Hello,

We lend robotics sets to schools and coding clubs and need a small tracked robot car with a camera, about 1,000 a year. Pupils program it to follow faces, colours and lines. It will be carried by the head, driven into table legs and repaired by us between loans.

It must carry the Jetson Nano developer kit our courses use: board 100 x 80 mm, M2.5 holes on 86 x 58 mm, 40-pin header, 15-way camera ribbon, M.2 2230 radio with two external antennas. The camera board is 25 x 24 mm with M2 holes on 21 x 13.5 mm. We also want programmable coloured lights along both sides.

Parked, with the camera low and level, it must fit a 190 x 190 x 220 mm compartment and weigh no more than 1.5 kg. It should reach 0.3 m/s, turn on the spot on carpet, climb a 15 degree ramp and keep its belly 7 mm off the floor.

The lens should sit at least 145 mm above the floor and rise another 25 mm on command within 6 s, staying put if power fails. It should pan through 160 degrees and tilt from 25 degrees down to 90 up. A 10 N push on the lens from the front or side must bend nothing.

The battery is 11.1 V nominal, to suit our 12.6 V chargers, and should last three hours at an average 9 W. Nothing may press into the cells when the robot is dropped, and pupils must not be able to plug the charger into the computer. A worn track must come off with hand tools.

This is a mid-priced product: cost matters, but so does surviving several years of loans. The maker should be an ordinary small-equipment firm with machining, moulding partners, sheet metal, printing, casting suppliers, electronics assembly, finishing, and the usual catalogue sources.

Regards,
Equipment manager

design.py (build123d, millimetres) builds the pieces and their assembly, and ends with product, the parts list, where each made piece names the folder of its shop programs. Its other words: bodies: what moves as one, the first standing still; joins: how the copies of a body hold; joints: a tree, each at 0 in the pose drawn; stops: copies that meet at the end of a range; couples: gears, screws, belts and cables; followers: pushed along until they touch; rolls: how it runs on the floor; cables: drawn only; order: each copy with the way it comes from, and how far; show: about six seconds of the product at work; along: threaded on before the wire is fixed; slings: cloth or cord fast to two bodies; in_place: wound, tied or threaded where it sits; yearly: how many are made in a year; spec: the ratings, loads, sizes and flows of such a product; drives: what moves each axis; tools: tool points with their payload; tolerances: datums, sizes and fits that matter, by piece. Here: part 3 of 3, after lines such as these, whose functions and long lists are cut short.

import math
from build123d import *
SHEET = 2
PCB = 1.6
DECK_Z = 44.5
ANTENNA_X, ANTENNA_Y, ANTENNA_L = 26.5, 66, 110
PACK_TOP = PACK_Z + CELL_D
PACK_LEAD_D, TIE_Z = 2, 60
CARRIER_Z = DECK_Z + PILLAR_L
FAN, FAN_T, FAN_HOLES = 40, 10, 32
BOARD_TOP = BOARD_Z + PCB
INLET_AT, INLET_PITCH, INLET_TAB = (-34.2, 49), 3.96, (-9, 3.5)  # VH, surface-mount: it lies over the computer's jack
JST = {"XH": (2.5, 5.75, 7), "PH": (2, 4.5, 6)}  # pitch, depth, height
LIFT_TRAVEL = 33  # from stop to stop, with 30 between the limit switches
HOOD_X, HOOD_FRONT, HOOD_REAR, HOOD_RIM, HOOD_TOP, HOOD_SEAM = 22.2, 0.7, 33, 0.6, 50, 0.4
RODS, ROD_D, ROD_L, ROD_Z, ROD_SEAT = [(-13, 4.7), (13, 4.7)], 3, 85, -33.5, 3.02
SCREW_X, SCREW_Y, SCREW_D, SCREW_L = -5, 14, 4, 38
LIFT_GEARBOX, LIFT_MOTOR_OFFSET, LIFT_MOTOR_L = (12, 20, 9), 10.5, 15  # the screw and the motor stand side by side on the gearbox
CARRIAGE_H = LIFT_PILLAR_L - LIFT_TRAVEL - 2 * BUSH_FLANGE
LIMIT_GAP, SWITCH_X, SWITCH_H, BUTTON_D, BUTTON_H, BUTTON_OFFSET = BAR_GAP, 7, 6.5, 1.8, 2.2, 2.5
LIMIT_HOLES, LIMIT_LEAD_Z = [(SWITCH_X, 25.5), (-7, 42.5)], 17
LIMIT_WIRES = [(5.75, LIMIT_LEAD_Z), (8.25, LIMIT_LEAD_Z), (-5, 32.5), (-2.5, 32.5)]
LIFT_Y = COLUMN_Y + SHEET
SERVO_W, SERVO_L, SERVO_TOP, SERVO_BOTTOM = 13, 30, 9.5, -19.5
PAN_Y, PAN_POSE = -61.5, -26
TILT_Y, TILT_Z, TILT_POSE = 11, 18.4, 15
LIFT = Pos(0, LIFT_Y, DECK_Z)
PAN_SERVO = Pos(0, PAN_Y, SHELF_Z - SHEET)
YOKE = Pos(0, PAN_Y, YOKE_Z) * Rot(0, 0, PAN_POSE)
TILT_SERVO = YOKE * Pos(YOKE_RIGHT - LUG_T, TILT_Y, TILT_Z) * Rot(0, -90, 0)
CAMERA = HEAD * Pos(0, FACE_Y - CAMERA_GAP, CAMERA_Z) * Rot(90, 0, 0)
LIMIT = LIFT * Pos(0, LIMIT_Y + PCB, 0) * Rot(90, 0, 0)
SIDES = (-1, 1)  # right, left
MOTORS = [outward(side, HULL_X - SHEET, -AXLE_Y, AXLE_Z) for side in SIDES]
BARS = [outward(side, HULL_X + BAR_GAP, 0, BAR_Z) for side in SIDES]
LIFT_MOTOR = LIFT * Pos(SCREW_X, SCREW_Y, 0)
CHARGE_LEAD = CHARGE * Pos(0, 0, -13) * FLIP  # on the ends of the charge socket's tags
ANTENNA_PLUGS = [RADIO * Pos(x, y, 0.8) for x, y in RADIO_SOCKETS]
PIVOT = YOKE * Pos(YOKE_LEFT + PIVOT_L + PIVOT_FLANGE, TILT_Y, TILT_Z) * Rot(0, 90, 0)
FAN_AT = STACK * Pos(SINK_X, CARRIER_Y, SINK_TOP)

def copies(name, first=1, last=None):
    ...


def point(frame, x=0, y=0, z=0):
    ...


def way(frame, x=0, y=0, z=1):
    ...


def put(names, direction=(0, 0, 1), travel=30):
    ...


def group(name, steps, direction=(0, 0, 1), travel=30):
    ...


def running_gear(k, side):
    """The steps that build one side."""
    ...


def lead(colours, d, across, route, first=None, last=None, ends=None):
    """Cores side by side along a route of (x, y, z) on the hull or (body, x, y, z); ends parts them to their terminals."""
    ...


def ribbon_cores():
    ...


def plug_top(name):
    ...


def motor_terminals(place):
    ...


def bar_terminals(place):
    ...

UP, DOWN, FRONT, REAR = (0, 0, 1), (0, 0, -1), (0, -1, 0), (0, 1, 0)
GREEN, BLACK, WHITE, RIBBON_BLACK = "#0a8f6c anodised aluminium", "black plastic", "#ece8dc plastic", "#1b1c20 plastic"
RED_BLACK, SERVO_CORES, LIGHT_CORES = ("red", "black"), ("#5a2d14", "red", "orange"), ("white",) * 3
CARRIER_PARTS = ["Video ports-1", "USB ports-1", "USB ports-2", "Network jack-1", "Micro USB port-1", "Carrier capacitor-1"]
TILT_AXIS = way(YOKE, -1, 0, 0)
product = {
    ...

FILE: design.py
    # Rails: the pack gives 11.1 V (12.6 V full) through its own 10 A cut-out, the 10 A fuse F1, the reverse guard Q1 and the 12 A transistor Q2, which the main switch SW1 works and which stops everything.
    #   The charger reaches the pack's protection board by the charge socket, so that the battery plug stays in.
    #   11.1 V, 8.4 A at the peak (2 x 2.5 A drives, 0.2 A lift, 2 A into U1, 1.2 A into U2): bridges U4 and U5, held to 2.5 A by R41 and R51, to the drive motors by the motor leads,
    #     where the resettable fuses F2 and F3 end a stall; bridge U3, held to 0.2 A by R31, to the lift motor by the lift lead and the limit board.
    #   5 V, 4 A from U1: computer and wireless card by the header, fan by its lead, light bars by theirs; the camera hangs on the computer by the ribbon.
    #   6 V, 2 A from U2: both servos by their leads, whose third core is the computer's serial line; each servo reads its own potentiometer.
    #   3.3 V, 0.1 A from U8: PWM chip U6, which works the bridges; display; controller U7, which reads the pack, sends the lamps' data through the 5 V buffer U9,
    #     and reads the lift's current: none at a limit switch, which is the lift's home, and 0.2 A in a jam.
    "cables": [
        ribbon_cores(),
        *lead(RED_BLACK, PACK_LEAD_D, REAR, [(INLET_AT[0] - 15.7, INLET_AT[1], BOARD_TOP + 4), (-57, 49.5, 86), (-53, 50.5, 75.5), (-44, 52, 71.5), (-35, 53.3, 69), (-32.3, 53.5, TIE_Z + 3), (-32.3, 53.5, TIE_Z - 1),
                                             (-31.5, 49.5, 52.5), (-25, 45.5, 50.5), (-16, 43.5, 51), (-8.5, 43, 44), (-8, 43, PACK_TOP)], (-1, 0, 0), DOWN),
        *lead(RED_BLACK, 1.2, REAR, [point(CHARGE_LEAD, z=JST["PH"][2] + 1.5), (13, 70, 17.5), (19, 70.2, 14.8), (25, 70.2, 18.5), (26, 70, 25.5),  # slack for lowering the tray
                                     (22.5, 68.5, 31.2), (19, 64, 34), (17, 59, PACK_TOP)], DOWN, (0, -0.7, -0.7)),
        *lead(RED_BLACK, 1.3, (1, 0, 0), [plug_top("right motor"), (-15, -35, 103), (-20.5, -43, 100), (-26, -47.5, 89), (-26.5, -46, 73), (-22, -34, 64), (-10, -8, 56), (-4, 7, 52), (-3, 11, 43), (-2, 5, 38), (4, -8, 38), (10, -25, 38.5), (12, -43, 38), (16, -53, 37.5), (20, -60, 36.5)],
              last=(0.1, -0.5, -0.8), ends=motor_terminals(MOTORS[0])),
        *lead(RED_BLACK, 1.3, (1, 0, 0), [plug_top("left motor"), (5, -35, 103), (16, -41, 101), (25, -46, 92), (26.5, -46, 74), (22, -34, 61), (11, -8, 56), (5, 7, 52), (4, 11, 43), (0, 5, 35), (-14, -3, 35.5), (-25, -16, 32)],
              ends=motor_terminals(MOTORS[1])),
        *lead(("white", "white"), 1.3, (1, 0, 0), [plug_top("lift"), (-23, -35, 102), (-27, -43.5, 99.5), (-30, -48, 88), (-31, -47.5, 76), (-27.5, -43.5, 65), (-18, -40, 57.5), (-6, -36.5, 58), (4, -37.5, 61), point(LIFT, SWITCH_X, HOOD_REAR + 1.5, LIMIT_LEAD_Z)],
              last=FRONT, ends=[(point(LIMIT, x, z), FRONT) for x, z in reversed(LIMIT_WIRES[:2])]),
        *[{"d": 0.9, "finish": f"{colour} plastic", "through": [["hull", point(LIMIT, x, z, PCB), FRONT], ["hull", point(LIFT, (x + SCREW_X + tag) / 2, 21.5, 29.3), DOWN], ["hull", point(LIFT_MOTOR, tag, LIFT_MOTOR_OFFSET, 25.5), REAR]]}
          for colour, (x, z), tag in zip(RED_BLACK, LIMIT_WIRES[2:], (-4, 4))],
        *lead(SERVO_CORES, 1.1, (1, 0, 0), [plug_top("pan"), (13.5, -35, 102), (20, -41, 98), (27, -40, 97), ("column", 30, -33, 103), ("column", 24, -25.5, 110), ("column", 10, -25, 114), ("column", 1, -31, 113), ("column", *point(PAN_SERVO, 0, SERVO_L - SERVO_W / 2, SERVO_BOTTOM + 2.5))], last=FRONT),
        *lead(SERVO_CORES, 1.1, (1, 0, 0), [plug_top("tilt"), (20.5, -33, 104), (18, -41, 107.5), (12, -49, 106), (6, -56, 103), (5, -64, 101), (10.5, -68.5, 100), (17, -66, 100), (21, -59, 100), (26.5, -51, 100.5), (34, -43, 104.5),  # slack for lift and pan
                                            ("column", 36, -38, 116), ("column", 36, -36, 129), ("column", 36, -32, 141), *[("yoke", *point(YOKE, *p)) for p in ((15, 45, 4), (9, 40, 9.5), (6.5, 38.5, 15))],
                                            ("yoke", *point(TILT_SERVO, 0, SERVO_L - SERVO_W / 2, SERVO_BOTTOM + 2.5))], last=way(YOKE, 0, -1, 0)),
        *lead(LIGHT_CORES, 1, (1, 0, 0), [plug_top("right lights"), (16, 61, 100.5), (16, 65, 94), (16, 64, 74), (13.5, 54, 63), (8, 47.5, 56), (3, 44, 50), (2, 42, 43), (-3, 36, 37), (-14, 14, 37), (-22, -7, 35)], ends=bar_terminals(BARS[0])),
        *lead(LIGHT_CORES, 1, REAR, [plug_top("left lights"), (34, 46, 100.5), (39, 46, 94), (37, 45, 73), (22, 43, 56), (10, 43, 50), (8, 42, 43), (10, 35, 37), (16, 20, 36)], ends=bar_terminals(BARS[1])),
        *lead(RED_BLACK, 1.2, (1, 0, 0), [plug_top("fan"), (-7.5, 46, 108), (-2, 44, 120), (6, 38, 119), (9, 34, 112), point(FAN_AT, -2.5, FAN / 2, 4)], last=FRONT),
        *[{"d": 1.1, "finish": BLACK, "through": [["hull", (side * (ANTENNA_X - 6), ANTENNA_Y, DECK_Z - SHEET - 5.3), (-side, 0, 0)], ["hull", (side * 11, 55, 37.5), FRONT], ["hull", (2 + side * 4, 47, 43.5), UP], ["hull", (16 + side * 3, 60, 73), UP],
                                                  ["hull", (16 + side * 3, 55, CARRIER_Z + 4.4), FRONT], ["hull", point(plug, 0, 4, 0.9), FRONT]]} for side, plug in zip(SIDES, ANTENNA_PLUGS)],
    ],
    "order": [
        put("Chassis-1"), put(copies("Clinch nut", 1, 2), (1, 0, 0)), put(copies("Clinch nut", 3, 4), (-1, 0, 0)),
        put(copies("Lift bush", 1, 2)),
        *group("lift drive", [put(["Lift motor-1", "Lead screw-1"]), put("Lift nut-1", UP, 40)]), put(copies("Lift motor screw", 1, 2), DOWN),
        put("Lift carriage-1", FRONT), put(copies("Lift pillar", 1, 4)), put(copies("Lift screw", 1, 4), DOWN),
        *group("lift housing", [
            put("Lift housing-1"), put(copies("Lift bush", 3, 4), DOWN, 50), put("Grommet-3", REAR, 10), put(copies("Limit board spacer", 1, 2), FRONT, 40),
            {"group": "limit board", "steps": [put("Limit board-1"), *[put([f"Limit switch-{k}", f"Limit switch button-{k}"], FRONT) for k in (1, 2)]]},
            {"put": ["@limit board"], "path": [(0, -4, 0), (0, 0, -50)]},
            put(copies("Limit board screw", 1, 2), FRONT, 40)], UP, 50),
        put(copies("Guide rod", 1, 2), UP, ROD_L + 5), put(copies("Lift screw", 5, 8)), put(copies("Rod set screw, thread lock", 1, 2), FRONT),
        put("Deck grommet-1", UP, 10), put("Charge socket-1"), put("Charge socket nut-1", DOWN), put("Charge lead socket-1", DOWN), put(copies("Antenna socket", 1, 2), DOWN), put(copies("Antenna nut", 1, 2)),
        put(copies("Deck pillar", 1, 4)), put(copies("Pillar screw", 1, 4), DOWN), put(copies("Deck pillar", 5, 7), DOWN), put(copies("Pillar screw", 5, 7)),
        *running_gear(1, -1), *running_gear(2, 1),
        put("Charge lead plug-1", DOWN),  # while the tray still hangs below the hull
        *group("battery", [put("Battery tray-1"), put("Battery cradle-1"), put(copies("Battery pad", 1, 2)), put("Battery-1"), {"put": ["Battery strap-1"], "in_place": "tied"}], DOWN, 40),
        put(copies("Tray screw", 1, 3), DOWN), {"put": ["Lead tie-1"], "in_place": "tied"},
        put(["Computer carrier-1", *CARRIER_PARTS]), put("Jack blank-1", (-1, 0, 0)), put(copies("Board pillar", 1, 3)), put("Board screw-4"),
        {"put": ["Wireless card-1"], "path": [(0, 3, 0), (0, 0, 20)]}, put("Card screw-1"), put(copies("Antenna plug", 1, 2)),  # the pigtails are plugged on before the module covers the card
        {"put": ["Computer module-1", "Heat sink-1"], "path": [(3, 0, 0), (0, 0, 20)]}, put(copies("Card screw", 2, 3)), put("Fan-1"), put(copies("Fan screw", 1, 4)),
        *group("expansion board", [put("Expansion board-1"), put("Header socket-1", DOWN), put(["Display-1", "Display glass-1"]),
                                   put(["Power switch-1", "Battery socket-1", *copies("Motor socket", 1, 2), *copies("Two-way socket", 1, 2), *copies("Three-way socket", 1, 4)])], UP, 40),
        put(copies("Board screw", 1, 3)), put([*copies("Motor plug", 1, 2), *copies("Two-way plug", 1, 2), *copies("Three-way plug", 1, 4)]),
        *group("column", [
            put("Column-1"), put(["Servo-1", "Servo output-1"], DOWN), put(copies("Pan servo screw", 1, 2), DOWN), put("Servo horn-1"), put("Pan centre screw-1"),
            *group("U bracket", [put("U bracket-1"), put("Pivot nut-1", TILT_AXIS, 10)]), put(copies("Pan horn screw", 1, 4)),
            put(["Servo-2", "Servo output-2"], TILT_AXIS), put(copies("Tilt servo screw", 1, 2), TILT_AXIS), put("Servo horn-2", TILT_AXIS),
            *group("head", [put("Camera plate-1"), put(copies("Camera spacer", 1, 4), way(CAMERA)), put(["Camera-1", "Camera socket-1", *copies("Camera post", 1, 2)], way(CAMERA)), put(copies("Camera screw", 1, 4), way(CAMERA))], way(CAMERA), 45),
            put(["Tilt centre screw-1", *copies("Tilt horn screw", 1, 4)], TILT_AXIS), put("Pivot bush-1", way(PIVOT)), put("Pivot screw, thread lock-1", way(PIVOT))], FRONT, 70),
        put(copies("Column screw", 1, 4), FRONT),
        {"put": ["Camera ribbon-1"], "in_place": "threaded"}, put(copies("Antenna", 1, 2)), put("Battery plug-1", (-1, 0, 0)),
    ],
    "show": [
        {"move": {"roll": 120, "pan": -PAN_POSE, "tilt": -35}, "seconds": 1.3},
        {"move": {"lift": LIFT_TRAVEL, "tilt": -TILT_POSE}, "seconds": 1.4},
        {"move": {"pan": 100, "tilt": 25}, "seconds": 0.9},
        {"move": {"pan": -45, "tilt": 0}, "seconds": 1.1},
        {"move": {"roll": 0, "lift": 0, "pan": 0}, "seconds": 1.5},
    ],
    # The rods' holes are reamed after bending, and hold their spacing within the bushes' 0.1 of play
    "tolerances": {name: {"features": [{"at": (x, y0 + y, z), "size": "H7", "position": 0.05} for x, y in RODS]}
                   for name, y0, z in (("Chassis", LIFT_Y, -SHEET / 2), ("Lift housing", 0, HOOD_TOP - SHEET / 2), ("Lift carriage", 0, CARRIAGE_H / 4))},
    "spec": {"size": [172, 167, 195], "grams": 1332, "volts": 11.1, "watts": 9, "run_hours": 3},
}
